Subject: Cooling fan and coolant reservoir for our small petrol car

We build 200,000 of these cars a year. We need an electric radiator cooling fan with the coolant's overflow reservoir built in, delivered as one unit ready to fit. At standstill it should draw at least 1,000 m³/h through the core, on no more than 10 A at 12 V. Charging raises the supply to 14 V.

The core's face is 400 mm wide and 370 mm high. Our brackets stand 18 mm behind it. The two lower ones, 248.5 mm apart, take feet 4 mm thick with slots 5.5 mm wide and 12 mm deep. At the upper right, an M6 flange bolt sits 427 mm above the foot ends and 7 mm outside the right foot; we tighten it to 6 N m. At the upper left, a claw needs a 20 x 5 mm window, 416 mm up and 71.5 mm outside the left foot. All sides are as seen from the engine.

The unit has 450 mm of width, 550 mm of height from foot ends to filler (overflow hose aside) and 160 mm of depth from the core. It may weigh 3 kg dry. It must also hold our 36 mm radiator hose, whose axis passes 121 mm behind the core. The overflow hose has a 7 mm bore. Our sealed two-pin connector is pushed home with up to 60 N.

The owner reads the coolant level from outside and tops it up. We want 0.35 litre between the low and full marks, and room for 0.2 litre more when hot. Hard cornering must not spill it.

Expect -30 to 100 °C, with the exhaust close behind the right side. Mechanics lean on the motor with about 120 N; neither motor nor fan may touch the core. The wheel must be balanced to ISO 21940-11, G6.3, and the unit must not drum at any supply voltage.

Our price aim is 35 euros a unit.

**Design reasoning**

## What the car asks for

The air target is 1,000 m³/h, or 0.28 m³/s. I take a 12 V motor rated at 100 W and 2,400 rpm. At 14 V the speed could rise to 2,400 x 14/12 = 2,800 rpm, so the wheel excites the mount at 40 to 47 Hz.

The load cases are:
- 150 N on the motor, toward the core, for the mechanic's 120 N
- 75 N on the plug, for the connector's 60 N
- 1.3 N m at the shaft when starting or stalled, against about 0.3 N m running
- 5 kN in the M6 bolt: 6 N m / (0.2 x 6 mm)

## One round fan leaves a corner for the tank

| Question | Option | Result |
|---|---|---|
| Fans | Two side by side | At most 190 mm each in 400 mm. With 90 mm hubs over the motors they sweep 0.044 m², and need two motors. |
| | **One** | Sweeps π(0.149² - 0.062²) = 0.058 m² with one motor. |
| Tank | Across the top | 0.95 litre, 40 mm deep and 400 mm wide, is 59 mm high. With walls and a 78 mm neck it reaches 545 of 550 mm, and it lands on the upper fixings. |
| | Separate, in the corner beside the fan | A second wall and a gap take about 5 of 40 mm depth. It could still hold enough, but adds brackets, screws and handling. |
| | **Moulded with the shroud, in that corner** | The fan's throat is also the tank's wall. It needs a welded lid. |
| Motor | Brushless | Needs electronics to commutate it; nobody asks for the speed control they'd bring. |
| | **Brushed, one speed** | Serves the price aim. |

The price aim settles the brushed motor, and the moulded-in tank over a separate one. One large moulding is air duct, motor carrier and tank.

## Getting air from the core's corners

The skirt's rim runs forward to the core and covers at least 385 x 361 mm of its face. The panel's inside stands 34.5 mm off the core round the throat, and a little less toward the corners, so air from the corners can reach the fan. The skirt also runs on under the tank.

The wheel has seven blades and a tip ring 303 mm across. The ring runs about 4 mm inside the throat, and its 313 mm lip sits 3.5 mm in front of the throat's step, which hinders backflow. The blades end 15 mm before the struts. At 2,800 rpm the ring moves at 44 m/s, so its hoop stress is 1,360 kg/m³ x 44² = 2.6 MPa.

## Holding 1 kg of motor on plastic

Nine struts join the motor's seat to ribbed posts on the throat, with a tie ring between. Each strut is 26 mm deep and 4 mm thick, narrowing to 3.5 mm by draft. Depth matters most: a 10 mm strut would have (10/26)³, or 1/18, of the bending stiffness.

I estimate the motor's axial resonance at 49 to 54 Hz at 100 °C with the feet held firmly. If the feet can pivot in their brackets it falls to 43 to 47 Hz, which the fan reaches on 14 V. Unbalance acts mainly sideways and should drive this mode little, but it is the design's weakest point. As 43 Hz is only an estimate, panel and struts must be stiffened until the mode lies 15% above 47 Hz, at 54 Hz, even on pivoting feet. That takes (54/43)² = 1.6 times the stiffness, and some of the 0.2 kg still free. How struts, panel and brackets share the movement has still to be worked out, as thicker struts alone may not be enough.

Three M5 bolts on a 105 mm circle hold the motor. A steel limiter 4 mm long under each keeps the clamp load off the plastic.

## Driving the wheel without wearing it

The shaft has a 6 mm D-shaped seat. If nylon bore on its flat, stall torque would press the flat's edge with 3 x 1,300 / (1.6² x 5.7) = 270 MPa, far too much. So a steel insert is moulded into the hub, and a serrated nut clamps it on the shaft's shoulder, steel on steel. This leaves no end play to knock or fret.

## Keeping the coolant in

Between the marks the tank has about 11,500 mm² of area and 38.4 mm of depth: 0.44 litre. Above the full mark, 40.5 x 214 x 39.6 mm gives 0.34 litre. The hose joins at the bottom, 74 mm below the low mark, so the radiator draws back coolant and not air.

The tank must open at the top to release its core, and a lid is hot-plate welded there. The vent starts 70 mm above the seam, inside the neck, then runs down to a spout on the tank's engine side. I estimate that 0.83 litre stays in at 1 g sideways; a full, hot tank holds 0.81. That margin is thin.

## The exhaust side and the fixings

A steel shield stands 5 mm off the shroud's panel, narrowing to about 2 mm halfway up the skirt's right edge, with an upright edge beside the throat. Two moulded hooks and one rivet hold it. The strut posts carry the motor and could soften or burn, so the edge is up to 62 mm high and ends 3 to 8 mm past their tops. A 33 mm edge would leave the last 20 to 25 mm of the posts unshaded. Whether DX51D takes the deeper draw must still be checked in a press trial; if it tears, the deep-drawing grade DX54D is the next to try.

A steel sleeve carries the M6 bolt's 5 kN. The two feet and the claw's window need no loose parts.

## Pieces and how they are made

At 200,000 a year, moulds and press tools pay for themselves.

| Piece | Material | Process, and what it asks |
|---|---|---|
| Shroud with tank | PP-GF30 | Injection moulding along the fan's axis; a side core forms the tank, which widens toward its mouth; draft throughout |
| Tank lid | PP-GF30 | Injection moulding; same resin as the tank, for the weld |
| Cap | TPE | Injection moulding; a lip shallow enough to strip off the core |
| Impeller | PA6-GF30 | Injection moulding round the insert; blades that don't overlap along the axis |
| Hub insert | Sintered steel, zinc plated | Pressed and sintered; one level |
| Heat shield | Galvanised steel DX51D, 0.8 mm | Blanked, drawn, trimmed, pierced; generous radii |
| Mounting sleeve | Steel C10C, zinc plated | Cold headed and pierced, knurl rolled on; no other undercut |
| Hose holder | PP | Injection moulding across its width; living hinge |

I buy the motor with its lead and plug, bolts, limiters, nut, balance clip, rivet, washer, hose and clamp. The harness branch comes with the car.

## Order of assembly

1. Weld the lid on the tank and test for leaks.
2. Press in the sleeve and the limiters.
3. Slide the shield under its hooks and set the rivet against its washer.
4. Put the motor in from the radiator side; bolt it from the engine side.
5. Balance the wheel on its insert's bore with a clip on a hub rib, push it on the shaft and tighten the nut.
6. Lay the lead under its hooks and push the plug on the lid's bracket.
7. Fit the hose with its clamp, the hose holder and the cap.

## Check against the brief

The model that follows still lacks the stiffer motor mount; it can't be released without it.

| Target | Verdict |
|---|---|
| 1,000 m³/h | To be tested; estimate 1,200 |
| 10 A at 12 V | To be tested: 100 W / 12 V = 8.3 A if the motor's rating is its input |
| Brackets, bolt and claw | Met: feet 248.5 mm apart and 4 mm thick, with 5.5 x 12 mm slots; sleeve 427 mm up and 7 mm out; 20 x 5 mm window 416 mm up and 71.5 mm out |
| M6 at 6 N m | Not shown yet: 5 kN on the sleeve's chamfered end, 23.6 mm², is 212 MPa, and a slippery thread gives more. The headed C10C's yield strength must be confirmed above that, or the end made wider |
| 450 x 550 x 160 mm | Met: 405 wide, 497 high with the cap shut, 142 deep with the radiator hose held |
| 3 kg dry | To be checked: 2.8 kg without the stiffer mount, which may use up the 0.2 kg left |
| Hold the 36 mm hose | Met: holder's bore 36 mm, its axis 121 mm from the core |
| 7 mm overflow hose | Met: 8 mm spigot with a 9.2 mm bead |
| 60 N on the connector | Met: 75 N x 26.5 mm / 288 mm³ = 7 MPa at the bracket's root; the push's 15 mm offset adds about 20 MPa in its stays. PP-GF30 bears about 80 MPa at room temperature |
| 0.35 litre between marks, 0.2 above | Met: 0.44 and 0.34 |
| Level read from outside | To be tested: glass-filled wall, 2.5 mm thick |
| Topped up by the owner | Met: the neck opens 31 x 20 mm into the tank |
| No spill in hard cornering | To be tested; thin margin. If it spills, neck and vent must rise into the 53 mm of height left |
| -30 to 100 °C, exhaust on the right | To be tested, above all at the posts' tops |
| 120 N on the motor, clear of the core | To be tested: shaft's end 20 mm off the core, estimated movement 1 mm hot at 150 N |
| G6.3 | To be tested on each wheel; clips correct it |
| No drumming | Not met if the feet pivot: 43 to 47 Hz is within the fan's range. Even held firmly, the lowest estimate is only 2 Hz clear of it. With the stiffer mount, to be tested hot, at all voltages up to 14 V, on the real brackets |
| 35 euros | Not costed; served by the single large moulding, the brushed motor and the few fixings. Bought parts, mouldings and assembly must be priced before release |

design.py (build123d, millimetres) builds the pieces and their assembly, and ends with product, the parts list, where each made piece names the folder of its shop programs. Its other words: bodies: what moves as one, the first standing still; joins: how the copies of a body hold; joints: a tree, each at 0 in the pose drawn; holds_by: the pair that keeps a setting, or hand, or load; flexible: thin and springy; cables: drawn only; order: each copy with the way it comes from, and how far; show: about six seconds of the product at work; stands: false if it is held, hung or bolted down; mounted: what a wall, door or bench holds; set: formed after fitting; flexes: a piece that bends as the hinge; part_of: the larger machine; limbs: a latch, tab or flap that bends as part of its piece; yearly: how many are made in a year; spec: the ratings, loads, sizes and flows of such a product. Part 1 of 2:

FILE: design.py
"""Radiator fan module with a built-in coolant reservoir."""

from functools import cache
from math import cos, radians, sin, tan

from build123d import *

# Shroud frame: origin on the fan's axis in the plane of the feet, x right, y up, z toward the engine.
WALL, RIB = 2.5, 2.4
DRAFT, RIB_DRAFT, SHUT_OFF = 1, 0.6, 3
AXIS_HEIGHT = 204
FOOT_Y = -AXIS_HEIGHT

# Skirt and throat
SKIRT = [(-170, -162.5), (173, -162.5), (173, 199), (-170, 199)]
RADIATOR_Z = -18  # the core's face, which the skirt's rim reaches; feet, claw and eye seat on brackets of the radiator's tanks
PANEL_Z, PANEL_FLAT_R, CORNER_Z, CORNER_R = 19, 170, 12, 270
THROAT_R, THROAT_Z, THROAT_DRAFT = 155.2, 40, 2
STEP_Z = PANEL_Z - WALL  # the tip ring's flange runs behind this step
LEG = [(-221, 5.5), (-221, FOOT_Y), (-165, FOOT_Y), (-165, -182), (-159, -152), (-159, -62), (-146, -45), (-146, 5.5)]
LEG_TOP = [(30, 30), (-22, 30), (-48, 37), (-182, 37), (-220, 12)]
APRON, APRON_Z = [(-175, -30), (-175, -184), (-167, -184), (-140, -160), (-128.5, -160), (-128.5, -30)], 27
FIELDS, FIELD_H, PIPS = [(-216, -182, -86, -1), (-211, -170, -117, -103)], 0.5, [(-206, -110), (-174, -110)]  # for the label and the part's number
FEET_X, FOOT_W, FOOT_T, FOOT_SLOT = (-118.5, 130), 24, 4, (5.5, 12)
EYE_AT, EYE_W, EYE_Z, EYE_BOSS_D = (137, 223), 38, 13, 15
GUSSETS = [((-107.7, -161), (-86, -131), 24, 32), ((119, 197), (91, 129), 16, 36), ((119.5, -161), (119.5, -101), 22, 36)]  # ends, and their heights

# Tank
SEAM_Y, TANK_Y = 212, 3
TANK = [(-212, TANK_Y), (0, TANK_Y), (2.5, SEAM_Y + 5), (-219.5, SEAM_Y + 5)]
TANK_FRONT, TANK_BACK, TANK_TAPER = 62, 17, 2  # back wall and taper of the side core
FLANGE_X, FLANGE_Z, FLANGE_T = (-224, 8), 66.5, 3.5
MELT, TRAP_W, TRAP_H = 0.75, 2, 1.3  # each weld rib stands proud by what melts down, and has a flash trap beside it
LID_Y = SEAM_Y + 2 * MELT  # the ribs are drawn tip to tip, before the weld closes the seam
BEVEL_Z = 54
CLAW_X, CLAW_Z, CLAW_W, CLAW_H = -190, 7.5, 20, 5  # the second upper fixing, a window for the radiator's claw
LEVEL_LINES = [(171.5, -210, -86), (86, -205, -155)]  # full and low: height, from, to
NOOK_X, NOOK_Y, NOOK_Z = -185, 23, 41
SPIGOT_AT, SPIGOT_D, SPIGOT_BORE, SPIGOT_L = (-174, 12), 8, 4.5, 16  # for a 7 mm hose, which is drawn unstretched
SPIGOT_BEAD_D, SPIGOT_BEAD_Z = 9.2, 52  # the clamp sits behind it

# Struts and motor seat
DECK_Z, SEAT_Z, FLOOR_T = 52, 78, 3
STRUTS, STRUT_T, POST_W = (22.5, 55, 87, 133, 167.5, 202, 262, 281.5, 317.5), 4, 23
CABLE_STRUT = STRUTS[2]
POST_RIB_T, POST_RIB_R = 3.8, (162, 175)  # at its top, and at its foot
TIES, TIE_T, TIE_Z = [(83.5, STRUTS[3], CABLE_STRUT + 360), (92.5, CABLE_STRUT, STRUTS[3])], 2.6, 76.5  # radius, from, to
SEAT_BORE_R, SEAT_R, SEAT_WALL = 41.5, 57.5, 2.5
EARS, BOLT_R, BOLT_ANGLE, BOLT_BOSS_D = 3, 52.5, 69, 15
LIMITER_D, LIMITER_BORE, LIMITER_L = 8, 5.6, 4  # steel under each bolt, so that the plastic doesn't creep
POCKET_R, POCKET_W = 68, 34
SEAT_RIBS, KNOB_RIBS, KNOB_D = (21, 40, 119, 139, 238, 259), (100, 158, 217, 279), 4
LEAD_BOX = [(41, 2), (58, 10.5), (72, 5.5), (55, -41), (46, -33), (31, -29)]
LEAD_WINDOW = [(36, 2), (56, -5.5), (46, -29.5), (29, -25)]
LEAD_RIBS, LEAD_KNOBS = [((55, -5), (71, 4.5)), ((50, -18), (64, -23))], [(57, -20.5), (47.5, 3)]
LEAD_D, LEAD_OFFSET, LEAD_Z, LEAD_HIGH_Z = 8, 6.3, 76, 83
HOOKS_R, HOOK_W, SHELF_R, PEG_REACH, SEAT_HOOK_ANGLE = (75, 136), 11, 113, 14.2, 38
GATE_R, GATE_Z = 55.5, 90.5

# Lid, in its own frame: origin on the neck's axis at the seam, z up
NECK_X, NECK_Z, NECK_D, NECK_H, NECK_WALL, BEAD_D, BEAD_H = -167.5, 54, 36, 77.5, 2.4, 39, 2
LID_T, LID_BACK_Z = 4, 12
LUG_AT, LUG_D, LUG_HOLE = (28.5, 66.5), 14.5, 7
SPOUT_Y, SPOUT_D, SPOUT_BORE, SPOUT_DROP, HOOD_H, HOOD_FALL = -20, 14, 10.8, 13, 8, 25
RISER_W, RISER_Y, RISER_Z, RISER_WALL = 9, -9.5, (3, 70), 1.2  # the vent, which leads from high in the neck down to the spout
HOSE_CLIP, LEAD_CLIP, CLIP_H = (-62.5, 75), (-19.5, 73), 7  # x, z in the shroud's frame
BRACKET_X, BRACKET_Z, BRACKET_W, BRACKET_H, BRACKET_T = -94, 46, 24, 37, 3
STAY_PITCH, STAY_H, STAY_L = 18, 24, 16  # two stays behind the bracket
TAB_X, TAB_Z, TAB_W, TAB_H = -208, 62, 20, 8.5

# Cap
CAP_D, CAP_H, CAP_T, CAP_TAB_R, STAR_D, STAR_RIBS = 43.5, 6.5, 1.5, 27, 12, 8
CAP_TAB_T = 3
CAP_GRIP, CAP_CATCH = 0.4, 1.1  # how far its sealing wall and its lip lie inside the neck's bead
TETHER, TETHER_W, TETHER_T = [(20, CAP_T / 2), (25, CAP_T / 2), (37.5, 22.5)], 3.5, 1.3  # enters the lug from behind
BARB_X, BARB_W, BARB_T = 34.3, 11, 3
CAP_HINGE, CAP_AXIS, CAP_SWING, CAP_TURN = (-139.3, 284.9, 47.4), (0.11, -0.44, 0.89), 169, 2

# Impeller
BLADES, BLADE_Z, BLADE_RISE, BLADE_EDGE, BLADE_T, CAMBER = 7, 15, 21, 1.2, 3, 0.35
BLADE_ROWS = [(60.8, -16, 22), (68, -13.5, 28.5), (80, -10, 33.5), (96, -7.5, 33.5), (112, -8, 29.5), (131, -10.5, 22), (150.3, -15, 12)]  # radius, leading and trailing angle
RING_R, RING_T, RING_Z, RING_LIP_R, RING_LIP_Z, FAN_PARTING = 149, 2.6, 38, 156.5, 11, 14
HUB_R, HUB_Z, HUB_TOP, HUB_T, HUB_RIBS, HUB_RIB_T, HUB_BOSS_R = 62, 7, 40, 3, 14, 2, 15.5
INSERT_D, INSERT_Z, INSERT_L, INSERT_NOTCH_R, INSERT_BARE_D = 26, 9, 8, 2, 16  # moulded in; the nut clamps it on the shaft's shoulder
SHAFT_D, HUB_BORE, HUB_FLAT, SHAFT_PLAY, SHAFT_END_Z = 8, 6, 2.55, 0.03, 2  # the flat, measured from the axis, drives it
NUT_D, NUT_AF, NUT_H, NUT_FLANGE_D = 5, 8, 5, 11.8  # DIN 6923 M5
WEIGHT_R, WEIGHT_W, WEIGHT_H, WEIGHT_T = 57, 4, 5, 0.5  # balance clip, put on the rib that each wheel needs it on

# Motor, bought
MOTOR_R, MOTOR_NOSE_Z, MOTOR_Z, MOTOR_RIM_Z, EAR_T, THREAD_L = 39, 24, 30, 85, 2.5, 6
STAKES, OUTLET_ANGLE, OUTLET_Z = 8, 340, 75

# Heat shield
SHIELD_T, SHIELD_Z, FENCE_Z, FENCE_LEAN, SHIELD_BEND_R = 0.8, 24, 86, 7, 4  # the fence shades the strut posts past their tops
FENCE = [(122, 215), (143, 172), (133, 122), (166, 86), (166, -35), (126, -142), (137, -205)]  # the upstanding edge leans in all along
SHIELD_X, SHIELD_Y, CREASE_X, FLANK = 180, (-191, 197), 161, 14
SWAGES_Y, SWAGE_R, SWAGE_RISE = (170, 48, -21, -88), 8, 2
RIVET_AT, RIVET_HOLE, RIVET_WASHER_T = (153.5, -147), 4.1, 0.8  # the washer backs the plastic
SHIELD_LUGS, LUG_W, LUG_REACH, LUG_PLAY = [(146, -163.5), (167, 190)], 5, 5.5, 1.2  # the play lets the shroud shrink in frost
LUG_STEM, LUG_ROOT_R, LUG_GAP, LUG_CRUSH = 4.5, 0.6, 0.4, 0.2  # a crush rib under each hook pins the sheet on its seat
LUG_CREST, LUG_RIB_FLANK, LUG_RAMP = 0.2, 25, 3  # the rib is a V, so that it gives way before the hook does
BLIND_RIVET_D = 4  # body diameter
BLIND_RIVET_GRIP = 4.1  # stack that it is set in
BLIND_RIVET_HEAD = 8.4  # head diameter
BLIND_RIVET_RIM = 0.59  # thickness of the head's rim, over the sheet
BLIND_RIVET_CROWN = 1.7  # height of the head over the sheet
BLIND_RIVET_SINK = 0.0  # depth of the 120 degree countersink, 0 for a dome head
BLIND_RIVET_BULB = 5.8  # diameter of the set blind end
BLIND_RIVET_MANDREL = 2.45  # mandrel diameter
RIVET_SEAT_Z = SHIELD_Z + SHIELD_T - BLIND_RIVET_GRIP

# Mounting sleeve, for an M6 bolt
SLEEVE_D, SLEEVE_BORE, SLEEVE_FLANGE_D, SLEEVE_FLANGE_T = 10.5, 8, 14.5, 1.5
SLEEVE_KNURL = (-11, -3)  # from, to; drawn plain, it bites into the plastic

# Hose holder, in its own frame: origin in the middle of the fixed half, z across its width
HOLDER_AT, HOLDER_ANGLE, HOLDER_Z = (-87, -26.5), -14.5, 103
HOLDER_R, HOLDER_T, HOLDER_W, HOLDER_HINGE_X = 18, 3.2, 16, 22.5
TOOTH_X, TOOTH_L, HOOK_CATCH, SNAP_T, SNAP_CATCH, CATCH_PLAY = 25, 10, 1.3, 1.7, 0.8, 0.3
TEETH, TOOTH_PITCH, TOOTH_H = 3, 2.5, 0.9
SOCKET, PEDESTAL, PEDESTAL_STAY = (7.6, 11), (-20, 12, -8.5, 8.5), ((-18.5, -24), (-18.5, -7))

# Hose, plugs and harness, bought
HOSE_D, HOSE_BORE, HOSE_Z = 13, 7, 70  # 7 mm overflow hose; its free end goes on the radiator's filler
HOSE = [(*SPIGOT_AT, NOOK_Z + 1), (*SPIGOT_AT, HOSE_Z), (SPIGOT_AT[0], 36, HOSE_Z), (-139, 108, HOSE_Z), (HOSE_CLIP[0], 186, HOSE_CLIP[1]), (HOSE_CLIP[0], 298, HOSE_CLIP[1]), (-14, 325, HOSE_CLIP[1])]
HOSE_BENDS = (12, 48, 200, 70, 55)
GUIDE_T, HOSE_GUIDES = 3, [(58, 1), (88, -1), (174, 1), (174, -1)]  # how far along the hose, and on which side
PLUG_AT, PLUG_L, CONTACT_PITCH, CORE_D = (-91.5, 244, 61), 30, 10, 2.8
LANCE_W, LANCE_L, LANCE_T, LANCE_SLIT = 5, 8, 1, 1  # the springy tongue that latches the plug on its bracket
HARNESS_D, HARNESS_Y, CORRUGATIONS = 12, 223.5, 40
TAPE = (0.13, 0.39)  # from, to, as shares of the conduit's length
HARNESS = [(-130.5, 244, 63), (-137, 244, 63), (-153, 235, 79.5), (-180, HARNESS_Y, 79.5), (-224, HARNESS_Y, 79.5)]
TIE_X, CLAMP_Z, CLAMP_TURN = -184.5, NOOK_Z + 4.5, -118

UP = (Align.CENTER, Align.CENTER, Align.MIN)
ON_LID = Pos(-NECK_X, NECK_Z, -LID_Y) * Rot(90, 0, 0)  # from the shroud's frame to the lid's


def slope(angle):
    return tan(radians(angle))


def polar(r, angle):
    return r * cos(radians(angle)), r * sin(radians(angle))


def drawn(sketch, z0, z1, angle=DRAFT):
    """A sketch at z0, extruded to z1 and narrowing on the way."""
    with BuildPart() as prism:
        extrude(sketch.moved(Pos(0, 0, z0)), abs(z1 - z0), dir=(0, 0, z1 - z0))
        draft(prism.faces() - prism.faces().filter_by(Plane.XY), Plane.XY.offset(z0), angle if z1 > z0 else -angle)
    return prism.part


def outline(points, inset=0, radius=0):
    with BuildSketch() as sketch:
        Polygon(*points, align=None)
        if inset:
            offset(amount=-inset, kind=Kind.INTERSECTION)
        if radius:
            fillet(sketch.vertices(), radius)
    return sketch.sketch


def span(x0, x1, y0, y1):
    return [(x0, y0), (x1, y0), (x1, y1), (x0, y1)]


def strip(a, b, width):
    side = (Vector(b) - Vector(a)).normalized().rotate(Axis.Z, 90) * width / 2
    return [Vector(a) - side, Vector(b) - side, Vector(b) + side, Vector(a) + side]


def turned(profile, radius=0, arc=360):
    """A profile of (r, z) revolved about z."""
    with BuildPart() as body:
        with BuildSketch(Plane.XZ) as sketch:
            Polygon(*profile, align=None)
            if radius:
                fillet([v for v in sketch.vertices() if v.X > 0], radius)
        revolve(axis=Axis.Z, revolution_arc=arc)
    return body.part


def block(plan, side, inset=0, radius=0, blend=0):
    """A drafted plan, cut to a side view of (y, z), with its long top edges rounded."""
    with BuildPart() as body:
        add(drawn(outline(plan, inset), 0, SEAT_Z))
        with BuildSketch(Plane.YZ):
            add(outline(side, inset, blend and blend - inset))
        extrude(amount=300, both=True, mode=Mode.INTERSECT)
        if radius:
            fillet([e for e in body.edges() if e.center().Z > 25 and e.center().X < -200 and abs((e % 0.5).Y) > 0.7], radius - inset)
    return body.part


def rib(a, b, z0, top_a, top_b, t=RIB):
    """A drafted rib from a to b whose top slopes."""
    run = Vector(*b, top_b) - Vector(*a, top_a)
    top = Plane((*a, top_a), z_dir=run.cross(Vector(-run.Y, run.X, 0)))
    return drawn(outline(strip(a, b, t)), z0, max(top_a, top_b) + 1, RIB_DRAFT).split(top, Keep.BOTTOM)


def throat_r(z):
    return THROAT_R + (THROAT_Z - z) * slope(THROAT_DRAFT)


def tank_z(z, y):
    """The tank's front and back close in toward its bottom."""
    return z + TANK_TAPER * (SEAM_Y - y) / (SEAM_Y - TANK_Y) * (1 if z < THROAT_Z else -1)


@cache
def hose_run():
    with BuildLine() as path:
        FilletPolyline(*HOSE, radius=HOSE_BENDS)
    return path.wire()


def skirt(inset):
    with BuildPart() as body:
        add(drawn(outline(SKIRT, inset), 0, THROAT_Z))
        add(turned([(0, 0), (CORNER_R, 0), (CORNER_R, CORNER_Z - inset), (PANEL_FLAT_R, PANEL_Z - inset), (0, PANEL_Z - inset)]), mode=Mode.INTERSECT)
    return body.part


def skirt_rim():
    """The skirt runs on behind the feet, which leaves the air room to reach the fan from the core's corners."""
    with BuildSketch() as plan:
        add([outline(SKIRT), outline(LEG), outline(TANK)])
        add(outline(span(-300, 300, SKIRT[0][1], SKIRT[2][1])), mode=Mode.INTERSECT)
    with BuildSketch() as opening:
        add(plan.sketch)
        offset(amount=-WALL, kind=Kind.INTERSECTION)
    return drawn(plan.sketch, 0, RADIATOR_Z, RIB_DRAFT) - drawn(opening.sketch, 0, RADIATOR_Z, -RIB_DRAFT)


def mouth(grow):
    """The tank's mouth at the seam, in x and z."""
    left, right = TANK[3][0] + WALL + 0.2, TANK[2][0] - WALL - 0.1
    sides = [(x + s * z * slope(DRAFT), z) for x, s in ((left, 1), (right, -1)) for z in (TANK_BACK + WALL, TANK_FRONT - WALL)[::s]]
    return outline(sides, -grow, 1.5 + grow)


def seam_band(inner, outer, y0, y1):
    """A band round the tank's mouth, from y0 to y1: a weld rib or a flash trap."""
    with BuildPart() as band:
        with BuildSketch(Plane.XZ.offset(-y1)):
            add(mouth(outer))
            add(mouth(inner), mode=Mode.SUBTRACT)
        extrude(amount=y1 - y0)
    return band.part


def spigot():
    """The stem is necked behind its bead from below and from both sides, as far as a forked slide reaches."""
    r, bead, top = SPIGOT_D / 2, SPIGOT_BEAD_D / 2, NOOK_Z + SPIGOT_L
    with BuildPart() as stem:
        add(turned([(0, NOOK_Z), (bead + 0.1, NOOK_Z), (bead, SPIGOT_BEAD_Z + 1), (r - 0.6, top), (0, top)]))
        with BuildSketch(Plane.XY.offset(NOOK_Z)):
            Circle(SPIGOT_BEAD_D)
            with Locations((0, r)):
                SlotCenterToCenter(SPIGOT_D, SPIGOT_D, rotation=90, mode=Mode.SUBTRACT)
        extrude(amount=SPIGOT_BEAD_Z - NOOK_Z, mode=Mode.SUBTRACT)
    return stem.part


def eye(inset):
    x, y = EYE_AT
    half = [(EYE_W / 2, -32), (EYE_W / 2, -2), (5, 12)]
    return outline([(x + u, y + v) for u, v in half] + [(x - u, y + v) for u, v in half[::-1]], inset, 6 - inset)


def pads(inset):
    """The raised boxes round the throat: leg, apron, eye and the shield's two seats."""
    low, high = SHIELD_LUGS
    return [
        block(LEG, [(30, -20), *LEG_TOP, (-220, -20)], inset, 4, 8),
        drawn(outline(APRON, inset), 0, APRON_Z - inset),
        drawn(eye(inset), 0, EYE_Z - inset),
        drawn(outline(span(low[0] - 8, low[0] + 17, low[1] - 10, RIVET_AT[1] + 10), inset), 0, SHIELD_Z - inset) & shield_roof(-inset),
        drawn(outline(span(high[0] - 12, SKIRT[2][0], high[1] - 14, SKIRT[2][1]), inset), 0, SHIELD_Z - inset) & shield_roof(-inset),
    ]


def hooks():
    """Hooks for the lead and the shield, each as (its block, the window that forms its underside)."""
    pairs = []
    places = [(Rot(0, 0, CABLE_STRUT) * Pos(r, 0), LEAD_Z) for r in HOOKS_R] + [(Rot(0, 0, SEAT_HOOK_ANGLE - 90) * Pos(0, SEAT_R - 1.5), LEAD_HIGH_Z)]
    for place, z in places:
        inner, outer, top = LEAD_OFFSET - LEAD_D / 2 - 0.2, LEAD_OFFSET + LEAD_D / 2 + 0.4, z + LEAD_D / 2 + 0.2
        body = drawn(outline(span(-HOOK_W / 2, HOOK_W / 2, -1.8, outer + 3.7)), DECK_Z, top + WALL, SHUT_OFF)
        window = drawn(outline(span(-9, 9, inner, outer)), DECK_Z, top, RIB_DRAFT) + drawn(outline(span(-8, 8, inner + 1, 20)), DECK_Z, z + 1)
        pairs.append((place * body, place * (window & body)))
    for x, y in SHIELD_LUGS:
        top = SHIELD_Z + SHIELD_T - max(x - CREASE_X, 0) * slope(FLANK)
        body = drawn(outline(span(x - LUG_W / 2, x + LUG_W / 2, y - LUG_REACH, y + LUG_STEM)), SHIELD_Z - 6, top + LUG_GAP + WALL + 0.5, 2 * DRAFT)
        window = drawn(outline(span(x - LUG_W, x + LUG_W, y - 2 * LUG_REACH, y)), SHIELD_Z - 6, top + WALL) & shield_roof(SHIELD_T + LUG_GAP)
        window = window.fillet(LUG_ROOT_R, [e for e in window.edges() if e.center().Y > y - 1 and e.center().Z > top])
        ramp = [(y - LUG_REACH, top + 1), (y - LUG_REACH, top + LUG_GAP), (y - LUG_REACH + LUG_RAMP, top - LUG_CRUSH), (y, top - LUG_CRUSH), (y, top + 1)]
        with BuildPart() as crush_rib:
            with BuildSketch(Plane.YZ.offset(x)):
                add(outline(ramp))
            extrude(amount=LUG_W / 2, both=True)
            add(drawn(outline(strip((x, y - LUG_REACH), (x, y), LUG_CREST)), top - LUG_CRUSH, top + 1, -LUG_RIB_FLANK), mode=Mode.INTERSECT)
        pairs.append((body, (window & body) - crush_rib.part))
    return pairs


def pedestal(inset):
    return Location(HOLDER_AT, HOLDER_ANGLE) * drawn(outline(span(*PEDESTAL), inset), DECK_Z, SEAT_Z - inset)

@cache
def motor_seat():
    """Struts, tie ring and the ribbed seat: all that stands on the deck."""
    with BuildSketch() as rim:
        Circle(SEAT_R)
        with PolarLocations(POCKET_R / 2, EARS, BOLT_ANGLE):
            Rectangle(POCKET_R, POCKET_W)
        add(outline(LEAD_BOX))
    with BuildSketch() as cells:
        Circle(SEAT_R - SEAT_WALL)
        with PolarLocations(POCKET_R / 2, EARS, BOLT_ANGLE):
            Rectangle(POCKET_R, POCKET_W, mode=Mode.SUBTRACT)
            Rectangle(POCKET_R - 2 * SEAT_WALL, POCKET_W - 2 * SEAT_WALL)
        add(outline(LEAD_BOX), mode=Mode.SUBTRACT)
        add(outline(LEAD_BOX, SEAT_WALL))
        add(outline(LEAD_WINDOW, -SEAT_WALL), mode=Mode.SUBTRACT)
        Circle(SEAT_BORE_R + SEAT_WALL, mode=Mode.SUBTRACT)
        for a, b in [(polar(SEAT_BORE_R, angle), polar(SEAT_R, angle)) for angle in SEAT_RIBS + KNOB_RIBS] + LEAD_RIBS:
            add(outline(strip(a, b, 1.6)), mode=Mode.SUBTRACT)
    with BuildPart() as seat:
        add(drawn(rim.sketch, DECK_Z, SEAT_Z))
        add([drawn(outline(strip(polar(BOLT_R, a), polar(THROAT_R + 1, a), STRUT_T)), DECK_Z, SEAT_Z, RIB_DRAFT) for a in STRUTS])
        for r, start, end in TIES:
            add(turned([(r - TIE_T / 2, DECK_Z), (r + TIE_T / 2, DECK_Z), (r + TIE_T / 2 - 0.3, TIE_Z), (r - TIE_T / 2 + 0.3, TIE_Z)], arc=end - start).rotate(Axis.Z, start))
        add([drawn(cell, SEAT_Z, DECK_Z + FLOOR_T) for cell in cells.faces() if cell.area > 15], mode=Mode.SUBTRACT)
        with Locations(Pos(0, 0, DECK_Z)):
            with Locations(*[polar((SEAT_BORE_R + SEAT_R) / 2, a) for a in KNOB_RIBS], *LEAD_KNOBS):
                Cone(KNOB_D / 2 + 0.2, KNOB_D / 2, SEAT_Z - DECK_Z, align=UP)
            Cone(SEAT_BORE_R - 0.3, SEAT_BORE_R, SEAT_Z - DECK_Z, align=UP, mode=Mode.SUBTRACT)
            with PolarLocations(BOLT_R, EARS, BOLT_ANGLE):
                Cylinder(BOLT_BOSS_D / 2, LIMITER_L, align=UP)
                Box(2, POCKET_W - SEAT_WALL, LIMITER_L, align=UP)
                Cylinder(LIMITER_D / 2, LIMITER_L, align=UP, mode=Mode.SUBTRACT)
        add(drawn(outline(LEAD_WINDOW), SEAT_Z, DECK_Z), mode=Mode.SUBTRACT)
        add(pedestal(0))
        with Locations(Location((*HOLDER_AT, DECK_Z), HOLDER_ANGLE)):
            add(drawn(outline(strip(*PEDESTAL_STAY, RIB)), 0, TIE_Z - DECK_Z))
            with Locations((0, 0, SEAT_Z - DECK_Z)):
                Box(*SOCKET, 2 * WALL, mode=Mode.SUBTRACT)  # takes the holder's snap legs
        with Locations(Rot(0, 0, CABLE_STRUT) * Pos(SHELF_R, 0)):  # a shelf and a peg under the lead
            add(drawn(outline(span(-3.5, 3.5, 0, PEG_REACH + 0.3)), DECK_Z, DECK_Z + FLOOR_T))
            add(drawn(outline(span(-3.2, 3.2, 10.8, PEG_REACH)), DECK_Z, SEAT_Z, RIB_DRAFT))
    return seat.part


@cache
def shroud_outside():
    """The shroud as the cavity forms it, still solid."""
    outer_r = lambda z: THROAT_R + WALL + (THROAT_Z - z) * slope(DRAFT)
    with BuildPart() as posts:
        add([drawn(outline(strip(polar(140, a), polar(170, a), POST_W)), THROAT_Z, SEAT_Z, THROAT_DRAFT) for a in STRUTS])
        inner = throat_r(DECK_Z) - 0.2
        add(turned([(inner, THROAT_Z), (outer_r(THROAT_Z), THROAT_Z), (outer_r(TIE_Z), TIE_Z), (inner + 0.3, TIE_Z), (inner, DECK_Z)]), mode=Mode.INTERSECT)
    with BuildPart() as post_rib:
        tip, foot = POST_RIB_R
        add(drawn(outline(strip((THROAT_R, 0), (foot, 0), POST_RIB_T)), 0, SEAT_Z - 0.5, RIB_DRAFT))
        split(bisect_by=Plane((tip, 0, SEAT_Z), z_dir=(SEAT_Z - PANEL_Z, 0, foot - tip)), keep=Keep.BOTTOM)
    with BuildPart() as tank:
        add(block(TANK, [(0, 0), (SEAM_Y, 0), (SEAM_Y, TANK_FRONT), (0, tank_z(TANK_FRONT, 0))], radius=4))
        add(turned([(0, DECK_Z), (THROAT_R - 0.2, DECK_Z), (THROAT_R - 0.1, BEVEL_Z + 0.9), (THROAT_R + 14, BEVEL_Z + 15), (0, BEVEL_Z + 15)]), mode=Mode.SUBTRACT)
        add(drawn(outline(span(NOOK_X, -140, -10, NOOK_Y)), TANK_FRONT, NOOK_Z), mode=Mode.SUBTRACT)
        with Locations(SPIGOT_AT):
            top = NOOK_Z + SPIGOT_L
            add(spigot())
            add(turned([(0, NOOK_Z - 4), (SPIGOT_BORE / 2, NOOK_Z - 4), (SPIGOT_BORE / 2 + 0.2, top), (0, top)]), mode=Mode.SUBTRACT)
        for y, x0, x1 in LEVEL_LINES:
            add(drawn(outline(span(x0, x1, y - 1.3, y + 1.3)), tank_z(TANK_FRONT, y) - 0.5, tank_z(TANK_FRONT, y) + 1.2, 10))
        for run, side in HOSE_GUIDES:
            p, along = hose_run() @ (run / hose_run().length), hose_run() % (run / hose_run().length)
            p += along.rotate(Axis.Z, 90) * side * (HOSE_D + GUIDE_T + 0.6) / 2
            add(drawn(outline(strip(*[(q.X, q.Y) for q in (p - along * 5, p + along * 5)], GUIDE_T)), TANK_FRONT - 3.5, p.Z + 4))
    with BuildPart() as flange:
        with BuildSketch(Plane.XZ.offset(-SEAM_Y)) as face:
            lean = FLANGE_Z * slope(DRAFT)
            Polygon((FLANGE_X[0], 0), (FLANGE_X[1], 0), (FLANGE_X[1] - lean, FLANGE_Z), (FLANGE_X[0] + lean, FLANGE_Z), align=None)
            fillet(face.vertices().group_by(Axis.Y)[-1], 7)
        extrude(amount=2 * FLANGE_T)
        split(bisect_by=Plane((0, SEAM_Y - FLANGE_T, FLANGE_Z), z_dir=(0, 1, -slope(DRAFT))))
    with BuildPart() as shroud:
        add([skirt(0), skirt_rim(), *pads(0), tank.part, flange.part, seam_band(0, WALL, SEAM_Y, SEAM_Y + MELT)])
        add(turned([(0, STEP_Z), (outer_r(STEP_Z), STEP_Z), (outer_r(THROAT_Z), THROAT_Z), (0, THROAT_Z)]))
        add([posts.part, motor_seat()])
        add([Rot(0, 0, a) * post_rib.part for a in STRUTS])
        with Locations(Rot(0, 0, CABLE_STRUT)):  # the lead's way over tie ring and post
            add(drawn(outline(span(THROAT_R - 0.5, THROAT_R + 4, 9.5, PEG_REACH + 0.3)), BEVEL_Z, LEAD_HIGH_Z - 2, RIB_DRAFT))
            for r in (TIES[1][0], THROAT_R):
                add(drawn(outline(span(r - 5, r + 5, LEAD_OFFSET - 4.5, LEAD_OFFSET + 4.5)), LEAD_HIGH_Z, LEAD_Z - LEAD_D / 2 - 0.3), mode=Mode.SUBTRACT)
        add([body for body, _ in hooks()])
        with Locations(Rot(0, 0, SEAT_HOOK_ANGLE)):  # the wall behind the seat's hook is raised to take the gate
            add(drawn(outline(span(GATE_R - 2.2, GATE_R + 2.2, -9, 9)), DECK_Z, GATE_Z, RIB_DRAFT))
        (slot_w, slot_l), w, root = FOOT_SLOT, FOOT_W / 2, SKIRT[0][1] + 1
        for x in FEET_X:
            left, right = [[(x + s * w, root), (x + s * w, FOOT_Y), (x + s * slot_w / 2, FOOT_Y), (x + s * slot_w / 2, FOOT_Y + slot_l)] for s in (-1, 1)]
            add(drawn(outline(left + right[::-1], radius=1), 0, FOOT_T))
            add([rib((x + s * (w - 1.5), FOOT_Y + slot_l), (x + s * (w - 1.5), root + 2), FOOT_T - 1, FOOT_T + 1, SHIELD_Z - 2) for s in (-1, 1)])
        add([rib(a, b, CORNER_Z, top_a, top_b) for a, b, top_a, top_b in GUSSETS])
        add([drawn(outline(span(*field), radius=5), PANEL_Z, THROAT_Z) & Pos(0, 0, FIELD_H) * pads(0)[0] for field in FIELDS])
        with Locations(*[(*p, LEG_TOP[2][1]) for p in PIPS]):
            Cone(1.9, 1.2, 2, align=UP)
        with BuildSketch(Plane.XY.offset(EYE_Z)):  # the eye's rim
            add(eye(0.5))
            add(eye(WALL), mode=Mode.SUBTRACT)
        extrude(amount=1.5)
        with Locations((*EYE_AT, 0)):
            Cylinder(SLEEVE_D / 2 - 0.05, EYE_Z, align=UP, mode=Mode.SUBTRACT)
        with Locations((*RIVET_AT, RIVET_SEAT_Z)):
            Cylinder(RIVET_HOLE / 2, BLIND_RIVET_GRIP, align=UP, mode=Mode.SUBTRACT)
    return shroud.part


@cache
def shroud_inside():
    """What the core hollows out from the radiator's side"""
    with BuildPart() as room:
        add([*pads(WALL), block(TANK, [(0, -9), (SEAM_Y + 5, -9), (SEAM_Y + 5, TANK_BACK + WALL), (0, tank_z(TANK_BACK, 0) + WALL)], WALL) & drawn(outline(span(-300, 300, 0, SEAM_Y - FLANGE_T)), 0, THROAT_Z)])
        r = throat_r(STEP_Z) + 2
        add(turned([(0, STEP_Z), (r, STEP_Z), (r + 0.3, THROAT_Z), (0, THROAT_Z)]), mode=Mode.SUBTRACT)
        for y in (SKIRT[0][1], SKIRT[2][1] - WALL):  # the skirt runs on under leg, tank and eye, so that no air passes the radiator by
            add(drawn(outline(span(-300, 300, y, y + WALL)), 0, THROAT_Z, -DRAFT), mode=Mode.SUBTRACT)
        add(skirt(WALL))
        with Locations((*EYE_AT, 0)):
            Cone(EYE_BOSS_D / 2, EYE_BOSS_D / 2 + 0.25, EYE_Z, align=UP, mode=Mode.SUBTRACT)
        add(turned([(0, STEP_Z), (throat_r(STEP_Z), STEP_Z), (throat_r(DECK_Z), DECK_Z), (0, DECK_Z)]))
        add([pedestal(WALL), *[window for _, window in hooks()]])
    return room.part


@cache
def tank_inside():
    """What the side core hollows out from the tank's mouth"""
    top = SEAM_Y + WALL
    with BuildPart() as room:
        add(block(TANK, [(TANK_Y, tank_z(TANK_BACK, TANK_Y)), (top, TANK_BACK), (top, TANK_FRONT), (TANK_Y, tank_z(TANK_FRONT, TANK_Y))], WALL, 4))
        r = throat_r(BEVEL_Z) + WALL
        add(turned([(0, 0), (throat_r(0) + WALL, 0), (r, BEVEL_Z - 0.5), (r + 15, BEVEL_Z + 14.5), (0, BEVEL_Z + 14.5)]), mode=Mode.SUBTRACT)
        with BuildSketch(Plane.XZ):
            add(outline(span(NOOK_X - WALL - 0.3, -140, NOOK_Z - WALL - 0.3, SEAT_Z)))
        extrude(amount=-NOOK_Y - WALL - 0.3, taper=DRAFT, mode=Mode.SUBTRACT)
        with Locations((CLAW_X, SEAM_Y, CLAW_Z)):
            Box(CLAW_W, 3 * FLANGE_T, CLAW_H)
        add(seam_band(WALL, WALL + TRAP_W, SEAM_Y - TRAP_H, top))
    return room.part


def make_shroud():
    with BuildPart() as shroud:
        add(shroud_outside())
        add([shroud_inside(), tank_inside()], mode=Mode.SUBTRACT)
    return shroud.part


def on_lid(x, z):
    return x - NECK_X, NECK_Z - z


def hood_roof(inset):
    return Plane((0, SPOUT_Y, HOOD_H - inset), z_dir=(0, -slope(HOOD_FALL), 1))


@cache
def lid_outside():
    (x0, front), (x1, back) = on_lid(FLANGE_X[0] + 1, FLANGE_Z), on_lid(FLANGE_X[1] - 1, LID_BACK_Z)
    r, spout, bracket = NECK_D / 2, SPOUT_D / 2, on_lid(BRACKET_X, BRACKET_Z)
    with BuildPart() as lid:
        add(drawn(outline(span(x0, x1, front, back), radius=7), 0, LID_T + 0.4))
        for side, y in ((-1, 0), (1, bracket[1])):  # the top falls to the front and to the back
            split(bisect_by=Plane((0, y, LID_T + 0.4), z_dir=(0, side * slope(DRAFT), 1)), keep=Keep.BOTTOM)
        add(turned([(0, 0), (r + 1, 0), (r + 1, LID_T + 1), (r, LID_T + 3), (r, NECK_H - BEAD_H - 0.5), (BEAD_D / 2, NECK_H - BEAD_H), (BEAD_D / 2, NECK_H - 1), (BEAD_D / 2 - 0.7, NECK_H), (0, NECK_H)]))
        with BuildPart() as hood:  # joins the spout to the neck
            with BuildSketch():
                with Locations((0, SPOUT_Y)):
                    Circle(spout)
                add(outline([(-spout, SPOUT_Y), (spout, SPOUT_Y), (spout + 0.3, -r / 2), (-spout - 0.3, -r / 2)]))
            extrude(amount=2 * HOOD_H)
            split(bisect_by=hood_roof(0), keep=Keep.BOTTOM)
        with Locations((0, SPOUT_Y, -SPOUT_DROP)):
            Cone(spout - 0.25, spout - 0.1, SPOUT_DROP, align=UP)
        with BuildSketch(Plane.XZ):
            with Locations(LUG_AT):
                Circle(LUG_D / 2)
            Polygon((r / 2, LUG_AT[1] - 9), (LUG_AT[0] + 2, LUG_AT[1] - 9), (LUG_AT[0] + 2, LUG_AT[1] + 5), (r / 2, LUG_AT[1] + 5), align=None)
            with Locations(LUG_AT):
                Circle(LUG_HOLE / 2, mode=Mode.SUBTRACT)
        extrude(amount=BRACKET_T / 2, both=True)
        with BuildSketch(Plane.XZ.offset(-bracket[1])):
            with Locations((bracket[0], 1)):
                Rectangle(BRACKET_W, BRACKET_H - 1, align=(Align.CENTER, Align.MIN))
            with Locations((bracket[0], PLUG_AT[1] - LID_Y)):
                Rectangle(6, 4.8, mode=Mode.SUBTRACT)  # for the plug's catch
        extrude(amount=BRACKET_T / 2, both=True)
        with Locations(Plane((*bracket, 0), (0, 0, 1), (0, 1, 0))), GridLocations(0, STAY_PITCH, 1, 2):
            add(rib((2, 0), (STAY_H, 0), 0, STAY_L, 1))
        with Locations(on_lid(TAB_X, TAB_Z)):
            add(drawn(outline(span(-TAB_W / 2, TAB_W / 2, -BRACKET_T / 2, BRACKET_T / 2)), 1, TAB_H))
        for place, d in ((HOSE_CLIP, HOSE_D - 0.4), (LEAD_CLIP, LEAD_D)):
            with BuildSketch(mode=Mode.PRIVATE) as clip, Locations(on_lid(*place)):
                Circle(d / 2 + 2.8)
                Rectangle(d, place[1] - FLANGE_Z + 1, align=(Align.CENTER, Align.MIN))
                Circle(d / 2, mode=Mode.SUBTRACT)
                Rectangle(0.8 * d, d, align=(Align.CENTER, Align.MAX), mode=Mode.SUBTRACT)
            add(drawn(clip.sketch, 0, CLIP_H, RIB_DRAFT))
        add(ON_LID * seam_band(0, WALL, LID_Y - MELT, LID_Y))
    return lid.part


def lid_underside():
    """What is hollowed from below: the spout, the room inside the weld rib and the flash trap outside it."""
    with BuildPart() as room:
        with Locations((0, SPOUT_Y, -SPOUT_DROP)):
            Cone(SPOUT_BORE / 2, SPOUT_BORE / 2 - 0.25, SPOUT_DROP + HOOD_H + 2, align=UP)
        split(bisect_by=hood_roof(2), keep=Keep.BOTTOM)
        with BuildSketch(Plane((*on_lid(0, 0), 0), (1, 0, 0), (0, 0, -1))):
            add(mouth(0))
        extrude(amount=WALL - LID_T)
        add(ON_LID * seam_band(WALL, WALL + TRAP_W, LID_Y, LID_Y + TRAP_H))
    return room.part


def neck_bore():
    """What is hollowed from above: the filler, whose floor sheds into the tank, and the vent's riser behind its wall."""
    bore, (floor, top), half = NECK_D / 2 - NECK_WALL, RISER_Z, RISER_W / 2
    edge = on_lid(0, TANK_FRONT - WALL - 1)[1]
    with BuildPart() as room:
        Cone(bore, bore + NECK_H * slope(RIB_DRAFT), NECK_H, align=UP)
        with BuildSketch(Plane.YZ):
            Polygon((edge, 0), (edge + 0.1, floor), (-NECK_D / 2, floor + 0.5), (-NECK_D / 2, 0), align=None)
        extrude(amount=NECK_D, both=True, mode=Mode.SUBTRACT)
        wall = RISER_WALL + (top - floor) * slope(RIB_DRAFT) * 2
        add(drawn(outline(span(-half - wall, half + wall, -NECK_D, RISER_Y + wall), radius=wall + 1), floor, top, RIB_DRAFT), mode=Mode.SUBTRACT)
    with BuildPart() as riser:
        add(drawn(outline(span(-half, half, -NECK_D, RISER_Y), radius=1), floor, top, -RIB_DRAFT))
        Cone(bore, bore + NECK_H * slope(RIB_DRAFT), NECK_H, align=UP, mode=Mode.INTERSECT)
    return room.part + riser.part


def make_tank_lid():
    with BuildPart() as lid:
        add(lid_outside())
        add([lid_underside(), neck_bore()], mode=Mode.SUBTRACT)
    return lid.part


def make_cap():
    r, bore = CAP_D / 2, BEAD_D / 2 - CAP_GRIP
    lip = CAP_T + BEAD_H + 0.2
    (root, _), _, (tip, height) = TETHER
    strap = [(root + 0.5, TETHER_W / 2), (BARB_X + 1, TETHER_W / 2)]
    barb = [(BARB_X, BARB_W / 2), (BARB_X + 0.8, BARB_W / 2), (tip - 0.3, 1)]
    with BuildPart() as cap:
        add(turned([(0, 0), (r - 0.5, 0), (r, CAP_T / 2), (r - 0.15, CAP_H), (BEAD_D / 2 - 0.1, CAP_H), (BEAD_D / 2 - CAP_CATCH, lip + 0.5), (BEAD_D / 2 - CAP_CATCH, lip + 0.2), (bore, lip), (bore, CAP_T), (0, CAP_T)]))
        with BuildSketch():
            Polygon((-r + 2, 7), (-CAP_TAB_R, 1), (-CAP_TAB_R, -1), (-r + 2, -7), align=None)
        extrude(amount=CAP_TAB_T)
        with BuildSketch(mode=Mode.PRIVATE) as star:
            Circle(2.6)
            with PolarLocations(STAR_D / 4, STAR_RIBS):
                Rectangle(STAR_D / 2, 1.5)
            Circle(1, mode=Mode.SUBTRACT)
        add(drawn(star.sketch, CAP_T, CAP_H + 1))
        for half, thickness in ((strap, TETHER_T), (barb, BARB_T)):
            with BuildPart() as tether:
                with BuildSketch(Plane.XZ):
                    with BuildLine():
                        FilletPolyline(*TETHER, radius=3)
                        offset(amount=thickness / 2, side=Side.BOTH)
                    make_face()
                extrude(amount=BARB_W, both=True)
                with BuildSketch():
                    Polygon(*[(x, -y) for x, y in half], *half[::-1], align=None)
                extrude(amount=height + BARB_T, mode=Mode.INTERSECT)
    return cap.part


def blade_sheet(thickness, ahead=0, behind=0):
    """The blade's cambered middle sheet, raised by a share of its thickness and run on past its edges."""
    steps = [-ahead + (1 + ahead + behind) * k / 8 for k in range(9)]
    height = lambda u: BLADE_Z + BLADE_RISE * u * (1 - CAMBER + CAMBER * u) + thickness * (BLADE_EDGE + (BLADE_T - BLADE_EDGE) * 4 * u * (1 - u))
    grid = [[(*polar(r, lead + (trail - lead) * u), height(u)) for u in steps] for r, lead, trail in BLADE_ROWS]
    return Face.make_surface_from_array_of_points(grid, tol=0.001, max_deg=5)


@cache
def blade():
    upper, lower = blade_sheet(0.5), blade_sheet(-0.5)
    rims = [Face.make_surface_from_curves(a, b) for a, b in zip(upper.edges(), lower.edges())]
    return Solid(Shell([upper, lower, *rims])).fix()


@cache
def under_blade():
    """The room under one blade, which the core fills."""
    lean = Vector(0, slope(7), -1).rotate(Axis.Z, BLADE_ROWS[4][2]) * (BLADE_RISE + 4)
    return Solid.extrude(blade_sheet(0, 0.09, 0.02), lean).split(Plane.XY.offset(FAN_PARTING))

def insert_body():
    """The hub insert without its bore; the plastic keys into its notches."""
    with BuildPart() as body:
        with BuildSketch(Plane.XY.offset(INSERT_Z)) as plan:
            Circle(INSERT_D / 2)
            with PolarLocations(INSERT_D / 2, BLADES):
                Circle(INSERT_NOTCH_R, mode=Mode.SUBTRACT)
            fillet([v for v in plan.vertices() if Vector(v.X, v.Y).length > INSERT_D / 2 - 0.01], 0.8)
        extrude(amount=INSERT_L)
    return body.part


def drive_seat(play):
    """The round with one flat that shaft and insert share."""
    with BuildPart() as seat:
        with Locations((0, 0, INSERT_Z)):
            Cylinder((HUB_BORE - play) / 2, INSERT_L, align=UP)
        split(bisect_by=Plane.YZ.offset(HUB_FLAT - play), keep=Keep.BOTTOM)
    return seat.part


def make_hub_insert():
    with BuildPart() as insert:
        add(insert_body())
        add(drive_seat(0), mode=Mode.SUBTRACT)
    return insert.part


@cache
def hub_and_ring():
    r, top, bare = HUB_R - HUB_T, HUB_Z + HUB_T, INSERT_BARE_D / 2
    back, boss = INSERT_Z + INSERT_L, 2 * INSERT_Z + INSERT_L - HUB_Z
    with BuildPart() as wheel:
        with BuildSketch(Plane.XZ) as section:
            Polygon((0, HUB_Z), (HUB_R - 0.2, HUB_Z), (HUB_R, FAN_PARTING), (HUB_R - 0.4, HUB_TOP), (r + 0.6, HUB_TOP), (r, top), (0, top), align=None)
            fillet(section.vertices().group_by(Axis.Y)[0].sort_by(Axis.X)[-1], 5.5)
            fillet(section.vertices().group_by(Axis.Y)[1].sort_by(Axis.X)[-1], 2.5)
            lip = RING_LIP_Z + 2
            Polygon((RING_R + 2.5, RING_LIP_Z), (RING_LIP_R, RING_LIP_Z), (RING_LIP_R, lip), (RING_R + RING_T + 1, lip), (RING_R + RING_T, lip + 1.5),
                    (RING_R + RING_T - 0.3, RING_Z), (RING_R + 0.3, RING_Z), (RING_R, FAN_PARTING), (RING_R + 0.8, RING_LIP_Z + 1), align=None)
        revolve(axis=Axis.Z)
        add(turned([(0, top), (HUB_BOSS_R, top), (HUB_BOSS_R - 0.2, boss), (0, boss)]))
        with BuildPart(mode=Mode.PRIVATE) as web:
            add(drawn(outline(span(HUB_BOSS_R - 1, r + 1.5, -HUB_RIB_T / 2, HUB_RIB_T / 2)), top, HUB_TOP - 2, RIB_DRAFT))
            with BuildSketch(Plane.XZ):
                Polygon((0, top), (r, top), (HUB_R, top + 4), (HUB_R, HUB_TOP - 3), (r - 5, HUB_TOP - 3), (MOTOR_R + 4, top + 7), (0, top + 7), align=None)
            extrude(amount=2, both=True, mode=Mode.INTERSECT)
        with PolarLocations(0, HUB_RIBS):
            add(web.part)
        add(turned([(0, HUB_Z), (bare + 0.3, HUB_Z), (bare, INSERT_Z), (bare, back), (bare + 0.3, boss), (0, boss)]), mode=Mode.SUBTRACT)
        add(insert_body(), mode=Mode.SUBTRACT)
    return wheel.part


def air_way():
    """The ring-shaped room under the blades, drafted for the core."""
    return turned([(HUB_R + 0.3, FAN_PARTING), (RING_R - 0.4, FAN_PARTING), (RING_R - 0.7, RING_Z), (HUB_R + 0.6, RING_Z)])


def make_impeller():
    with BuildPart() as impeller:
        add(hub_and_ring())
        with PolarLocations(0, BLADES):
            add(blade())
            add(under_blade() - air_way())  # turns the draft of hub and ring round under each blade
    return impeller.part


def shield_roof(lift):
    """All that lies under the shield's plate and its falling flank."""
    z, x = SHIELD_Z + lift, CREASE_X + lift * slope(FLANK / 2)
    with BuildPart() as roof:
        with BuildSketch(Plane.XZ) as section:
            Polygon((90, -10), (x + 50, -10), (x + 50, z - 50 * slope(FLANK)), (x, z), (90, z), align=None)
            fillet(section.vertices().group_by(Axis.Y)[-1].sort_by(Axis.X)[-1], 10 + lift)
        extrude(amount=230, both=True)
    return roof.part


def shield_form(lift):
    """All that lies under the shield, or, lifted by its thickness, under its outer face."""
    with BuildSketch() as plan:
        Polygon((95, FENCE[-1][1]), *FENCE[::-1], (95, FENCE[0][1]), align=None)
        fillet([v for v in plan.vertices() if FENCE[-1][1] < v.Y < FENCE[0][1]], 40)
        offset(amount=lift + (SHIELD_Z - 15) * slope(FENCE_LEAN), kind=Kind.INTERSECTION)
    with BuildPart() as form:
        add([shield_roof(lift), drawn(plan.sketch, 15, FENCE_Z + 5 + lift, FENCE_LEAN)])
        foot = [e for e in form.edges() if e.bounding_box().size.Z < 5 and 20 < e.center().Z < 30 and all(v.X > 110 for v in e.vertices()) and e.length < 200 and e.bounding_box().size.Y > 0.1]
        fillet(foot, SHIELD_BEND_R + SHIELD_T - lift)
        for y in SWAGES_Y:
            with BuildSketch(Plane((0, y, SHIELD_Z + SWAGE_RISE - SWAGE_R), (1, 0, 0), (0, 0, 1))):
                with Locations((145, 0)):
                    SlotCenterToCenter(2 * (SHIELD_X - 10 - 145), 2 * (SWAGE_R + lift))
                split(bisect_by=Plane.XZ)
            revolve(axis=Axis((0, y, SHIELD_Z + SWAGE_RISE - SWAGE_R), (1, 0, 0)))
        for y, (a, b) in zip(SWAGES_Y[1:], (FENCE[3:5], FENCE[3:5], FENCE[4:6])):  # three beads run on up the fence
            along = (Vector(b) - Vector(a)).normalized()
            out = along.rotate(Axis.Z, 90)
            root = Vector(*a, SHIELD_Z) + along * (y - a[1]) / along.Y - out * (SWAGE_R - SWAGE_RISE)
            with Locations(Plane(root, z_dir=Vector(0, 0, 1) - out * slope(FENCE_LEAN))):
                Cylinder(SWAGE_R + lift, 2 * (FENCE_Z - SHIELD_Z + 3 + lift))
    return form.part


def shield_slots():
    return [span(x - LUG_W / 2 - 0.5, x + LUG_W / 2 + 0.5, y - LUG_PLAY, y + LUG_REACH + 4) for x, y in SHIELD_LUGS]


def make_heat_shield():
    low, high = SHIELD_Y
    with BuildPart() as shield:
        add(shield_form(SHIELD_T))
        add(shield_form(0), mode=Mode.SUBTRACT)
        with BuildSketch():
            add(outline([(110, low), (171, low), (SHIELD_X - 2, -150), (SHIELD_X, 0), (SHIELD_X, high), (110, high)], radius=8))
            add([outline(slot, radius=0.8) for slot in shield_slots()], mode=Mode.SUBTRACT)
            with Locations(RIVET_AT):
                Circle(RIVET_HOLE / 2, mode=Mode.SUBTRACT)
        extrude(amount=2 * FENCE_Z, mode=Mode.INTERSECT)
        with BuildSketch(Plane.YZ):
            add(outline([(low - 1, 0), (high + 1, 0), (high + 1, FENCE_Z), (80, FENCE_Z), (20, FENCE_Z - 10), (-30, FENCE_Z - 10), (-90, FENCE_Z), (low - 1, FENCE_Z)], radius=14))
        extrude(amount=2 * SHIELD_X, mode=Mode.INTERSECT)
    return shield.part


def sleeve_profile():
    r, flange = SLEEVE_D / 2, SLEEVE_FLANGE_D / 2
    return [(r - 0.4, -EYE_Z), (r, 1 - EYE_Z), (r, 0), (flange - 0.3, 0), (flange, 0.3), (flange, SLEEVE_FLANGE_T - 0.3), (flange - 0.3, SLEEVE_FLANGE_T)]


def make_mounting_sleeve():
    with BuildPart() as sleeve:
        with BuildSketch(Plane.XZ):
            Polygon((SLEEVE_BORE / 2, -EYE_Z), *sleeve_profile(), (SLEEVE_BORE / 2, SLEEVE_FLANGE_T), align=None)
        revolve(axis=Axis.Z)
    return sleeve.part


def make_hose_holder():
    outer, far, base = HOLDER_R + HOLDER_T, 2 * HOLDER_HINGE_X, SEAT_Z - HOLDER_Z
    catch = base - WALL
    arm, barb, reach = TOOTH_X + CATCH_PLAY, TOOTH_X - HOOK_CATCH, TOOTH_L + CATCH_PLAY + 0.1
    with BuildSketch() as jaws:
        with Locations((0, 0), (far, 0)):
            Circle(outer)
            Circle(HOLDER_R, mode=Mode.SUBTRACT)
        split(bisect_by=Plane.XZ)
        teeth = [(x - TOOTH_X, -TOOTH_PITCH * k - y) for k in range(TEETH) for x, y in ((TOOTH_H, 0), (0, TOOTH_PITCH - 0.6), (0, TOOTH_PITCH))]
        add(outline([(-19, 0), *teeth, (-TOOTH_X, -TOOTH_L), (2.7 - TOOTH_X, -TOOTH_L), (2.7 - TOOTH_X, -HOLDER_T), (-19, -HOLDER_T)]))
        add(outline([(far + x, y) for x, y in [(19, 0), (19, -HOLDER_T), (arm + 2, -HOLDER_T), (arm + 2, reach + 4.5), (arm + 0.7, reach + 4.5), (barb, reach + 0.8), (barb, reach), (arm, reach), (arm, 0)]]))  # the hook
        for s in (-1, 1):
            add(outline(span(s * 9 - 1, s * 9 + 1, base, -18)))
            add(outline(span(HOLDER_HINGE_X + s * 2.4 - 1.3, HOLDER_HINGE_X + s * 2.4 + 1.3, -HOLDER_T, 0)))
    with BuildSketch() as narrow:
        add(outline(span(HOLDER_HINGE_X - 2, HOLDER_HINGE_X + 2, -0.5, -0.1)))  # the living hinge
        for s in (-1, 1):  # snap legs, whose sloping barbs draw the feet down
            x, tip = SOCKET[0] / 2 - 0.1, SOCKET[0] / 2 + SNAP_CATCH
            add(outline([(s * u, y) for u, y in [(x - SNAP_T, -19), (x, -19), (x, catch + 0.1), (tip, catch - 0.2), (tip, catch - 0.7), (x - 0.5, catch - 3.5), (x - SNAP_T, catch - 3.5)]]))
    with BuildPart() as holder:
        add([drawn(face, 0, HOLDER_W / 2, RIB_DRAFT) for face in jaws.faces()])
        add(drawn(outline(span(-18, -6, base, base + 2)), 0, HOLDER_W / 2 + 3, RIB_DRAFT))
        add([drawn(face, 0, SOCKET[1] / 2 - 0.2, RIB_DRAFT) for face in narrow.faces()])
        mirror(about=Plane.XY)
    return holder.part


def make_motor_housing():
    r, rim = MOTOR_R, MOTOR_RIM_Z
    with BuildPart() as motor:
        add(turned([(0, MOTOR_NOSE_Z), (14, MOTOR_NOSE_Z), (14, MOTOR_Z), (r, MOTOR_Z), (r, rim - 2), (33, rim - 2), (32, rim + 4), (19.5, rim + 4), (18, rim + 8), (9.5, rim + 8), (8.5, rim + 14), (0, rim + 14)], 2.2))
        add(turned([(r - 1.6, rim - 6), (r, rim - 6), (r, rim), (r - 1.6, rim)]))
        with Locations((0, 0, rim)), PolarLocations(r - 1, STAKES):  # the case is staked over the cover
            Box(4, 3, 3, mode=Mode.SUBTRACT)
        with Locations((0, 0, rim - 1.5)), PolarLocations(r - 3.4, STAKES, 6):
            Box(4, 4, 2)
        with BuildSketch(Plane.XY.offset(DECK_Z)):
            Circle(r + 6)
            with PolarLocations(BOLT_R - 6, EARS, BOLT_ANGLE):
                SlotCenterToCenter(12, 16)
        extrude(amount=-EAR_T)
        with Locations((0, 0, DECK_Z - THREAD_L)), PolarLocations(BOLT_R, EARS, BOLT_ANGLE):
            Cylinder(4.5, THREAD_L, align=UP)
            Cylinder(2.5, THREAD_L, align=UP, mode=Mode.SUBTRACT)
        Cylinder(SHAFT_D / 2 + 0.03, MOTOR_RIM_Z, align=UP, mode=Mode.SUBTRACT)
    return motor.part


def make_motor_outlet():
    with BuildPart() as outlet:
        with Locations((MOTOR_R + 2, 0, OUTLET_Z)):
            Box(12, 17, 14)
        fillet(outlet.edges(), 2.5)
        Cylinder(MOTOR_R, MOTOR_RIM_Z, align=UP, mode=Mode.SUBTRACT)
    return outlet.part


def make_motor_shaft():
    r, thread, end, shoulder = SHAFT_D / 2, NUT_D / 2, SHAFT_END_Z, INSERT_Z + INSERT_L
    with BuildPart() as shaft:
        add(drive_seat(SHAFT_PLAY))
        add(turned([(0, INSERT_Z + 1.5), (thread, INSERT_Z + 1.5), (r, INSERT_Z + 4), (r, shoulder), (0, shoulder)]), mode=Mode.INTERSECT)
        add(turned([(0, end), (thread - 0.5, end), (thread, end + 0.5), (thread, shoulder), (r, shoulder), (r, MOTOR_RIM_Z - 0.2), (0, MOTOR_RIM_Z - 0.2)]))
    return shaft.part


def make_fan_nut():
    with BuildPart() as nut:
        with BuildSketch():
            RegularPolygon(NUT_AF / 2, 6, major_radius=False)
        extrude(amount=NUT_H)
        Cone(12.5, 3.8, NUT_H, align=UP, mode=Mode.INTERSECT)
        add(turned([(0, 0), (NUT_FLANGE_D / 2, 0), (NUT_FLANGE_D / 2, 1), (NUT_AF / 2, 1.8), (0, 1.8)]))  # its teeth are left off
        Cylinder(NUT_D / 2, NUT_H, align=UP, mode=Mode.SUBTRACT)
    return nut.part


def make_balance_clip():
    grip = HUB_RIB_T - 2 * (HUB_TOP - 3 - WEIGHT_H - HUB_Z - HUB_T) * slope(RIB_DRAFT) - 0.06
    with BuildPart() as clip:
        with Locations((0, 0, -WEIGHT_H)):
            Box(WEIGHT_W, grip + 2 * WEIGHT_T, WEIGHT_H + WEIGHT_T, align=UP)
            fillet(clip.edges().filter_by(Axis.X).group_by(Axis.Z)[-1], WEIGHT_T)
            Box(WEIGHT_W, grip, WEIGHT_H, align=UP, mode=Mode.SUBTRACT)
    return clip.part
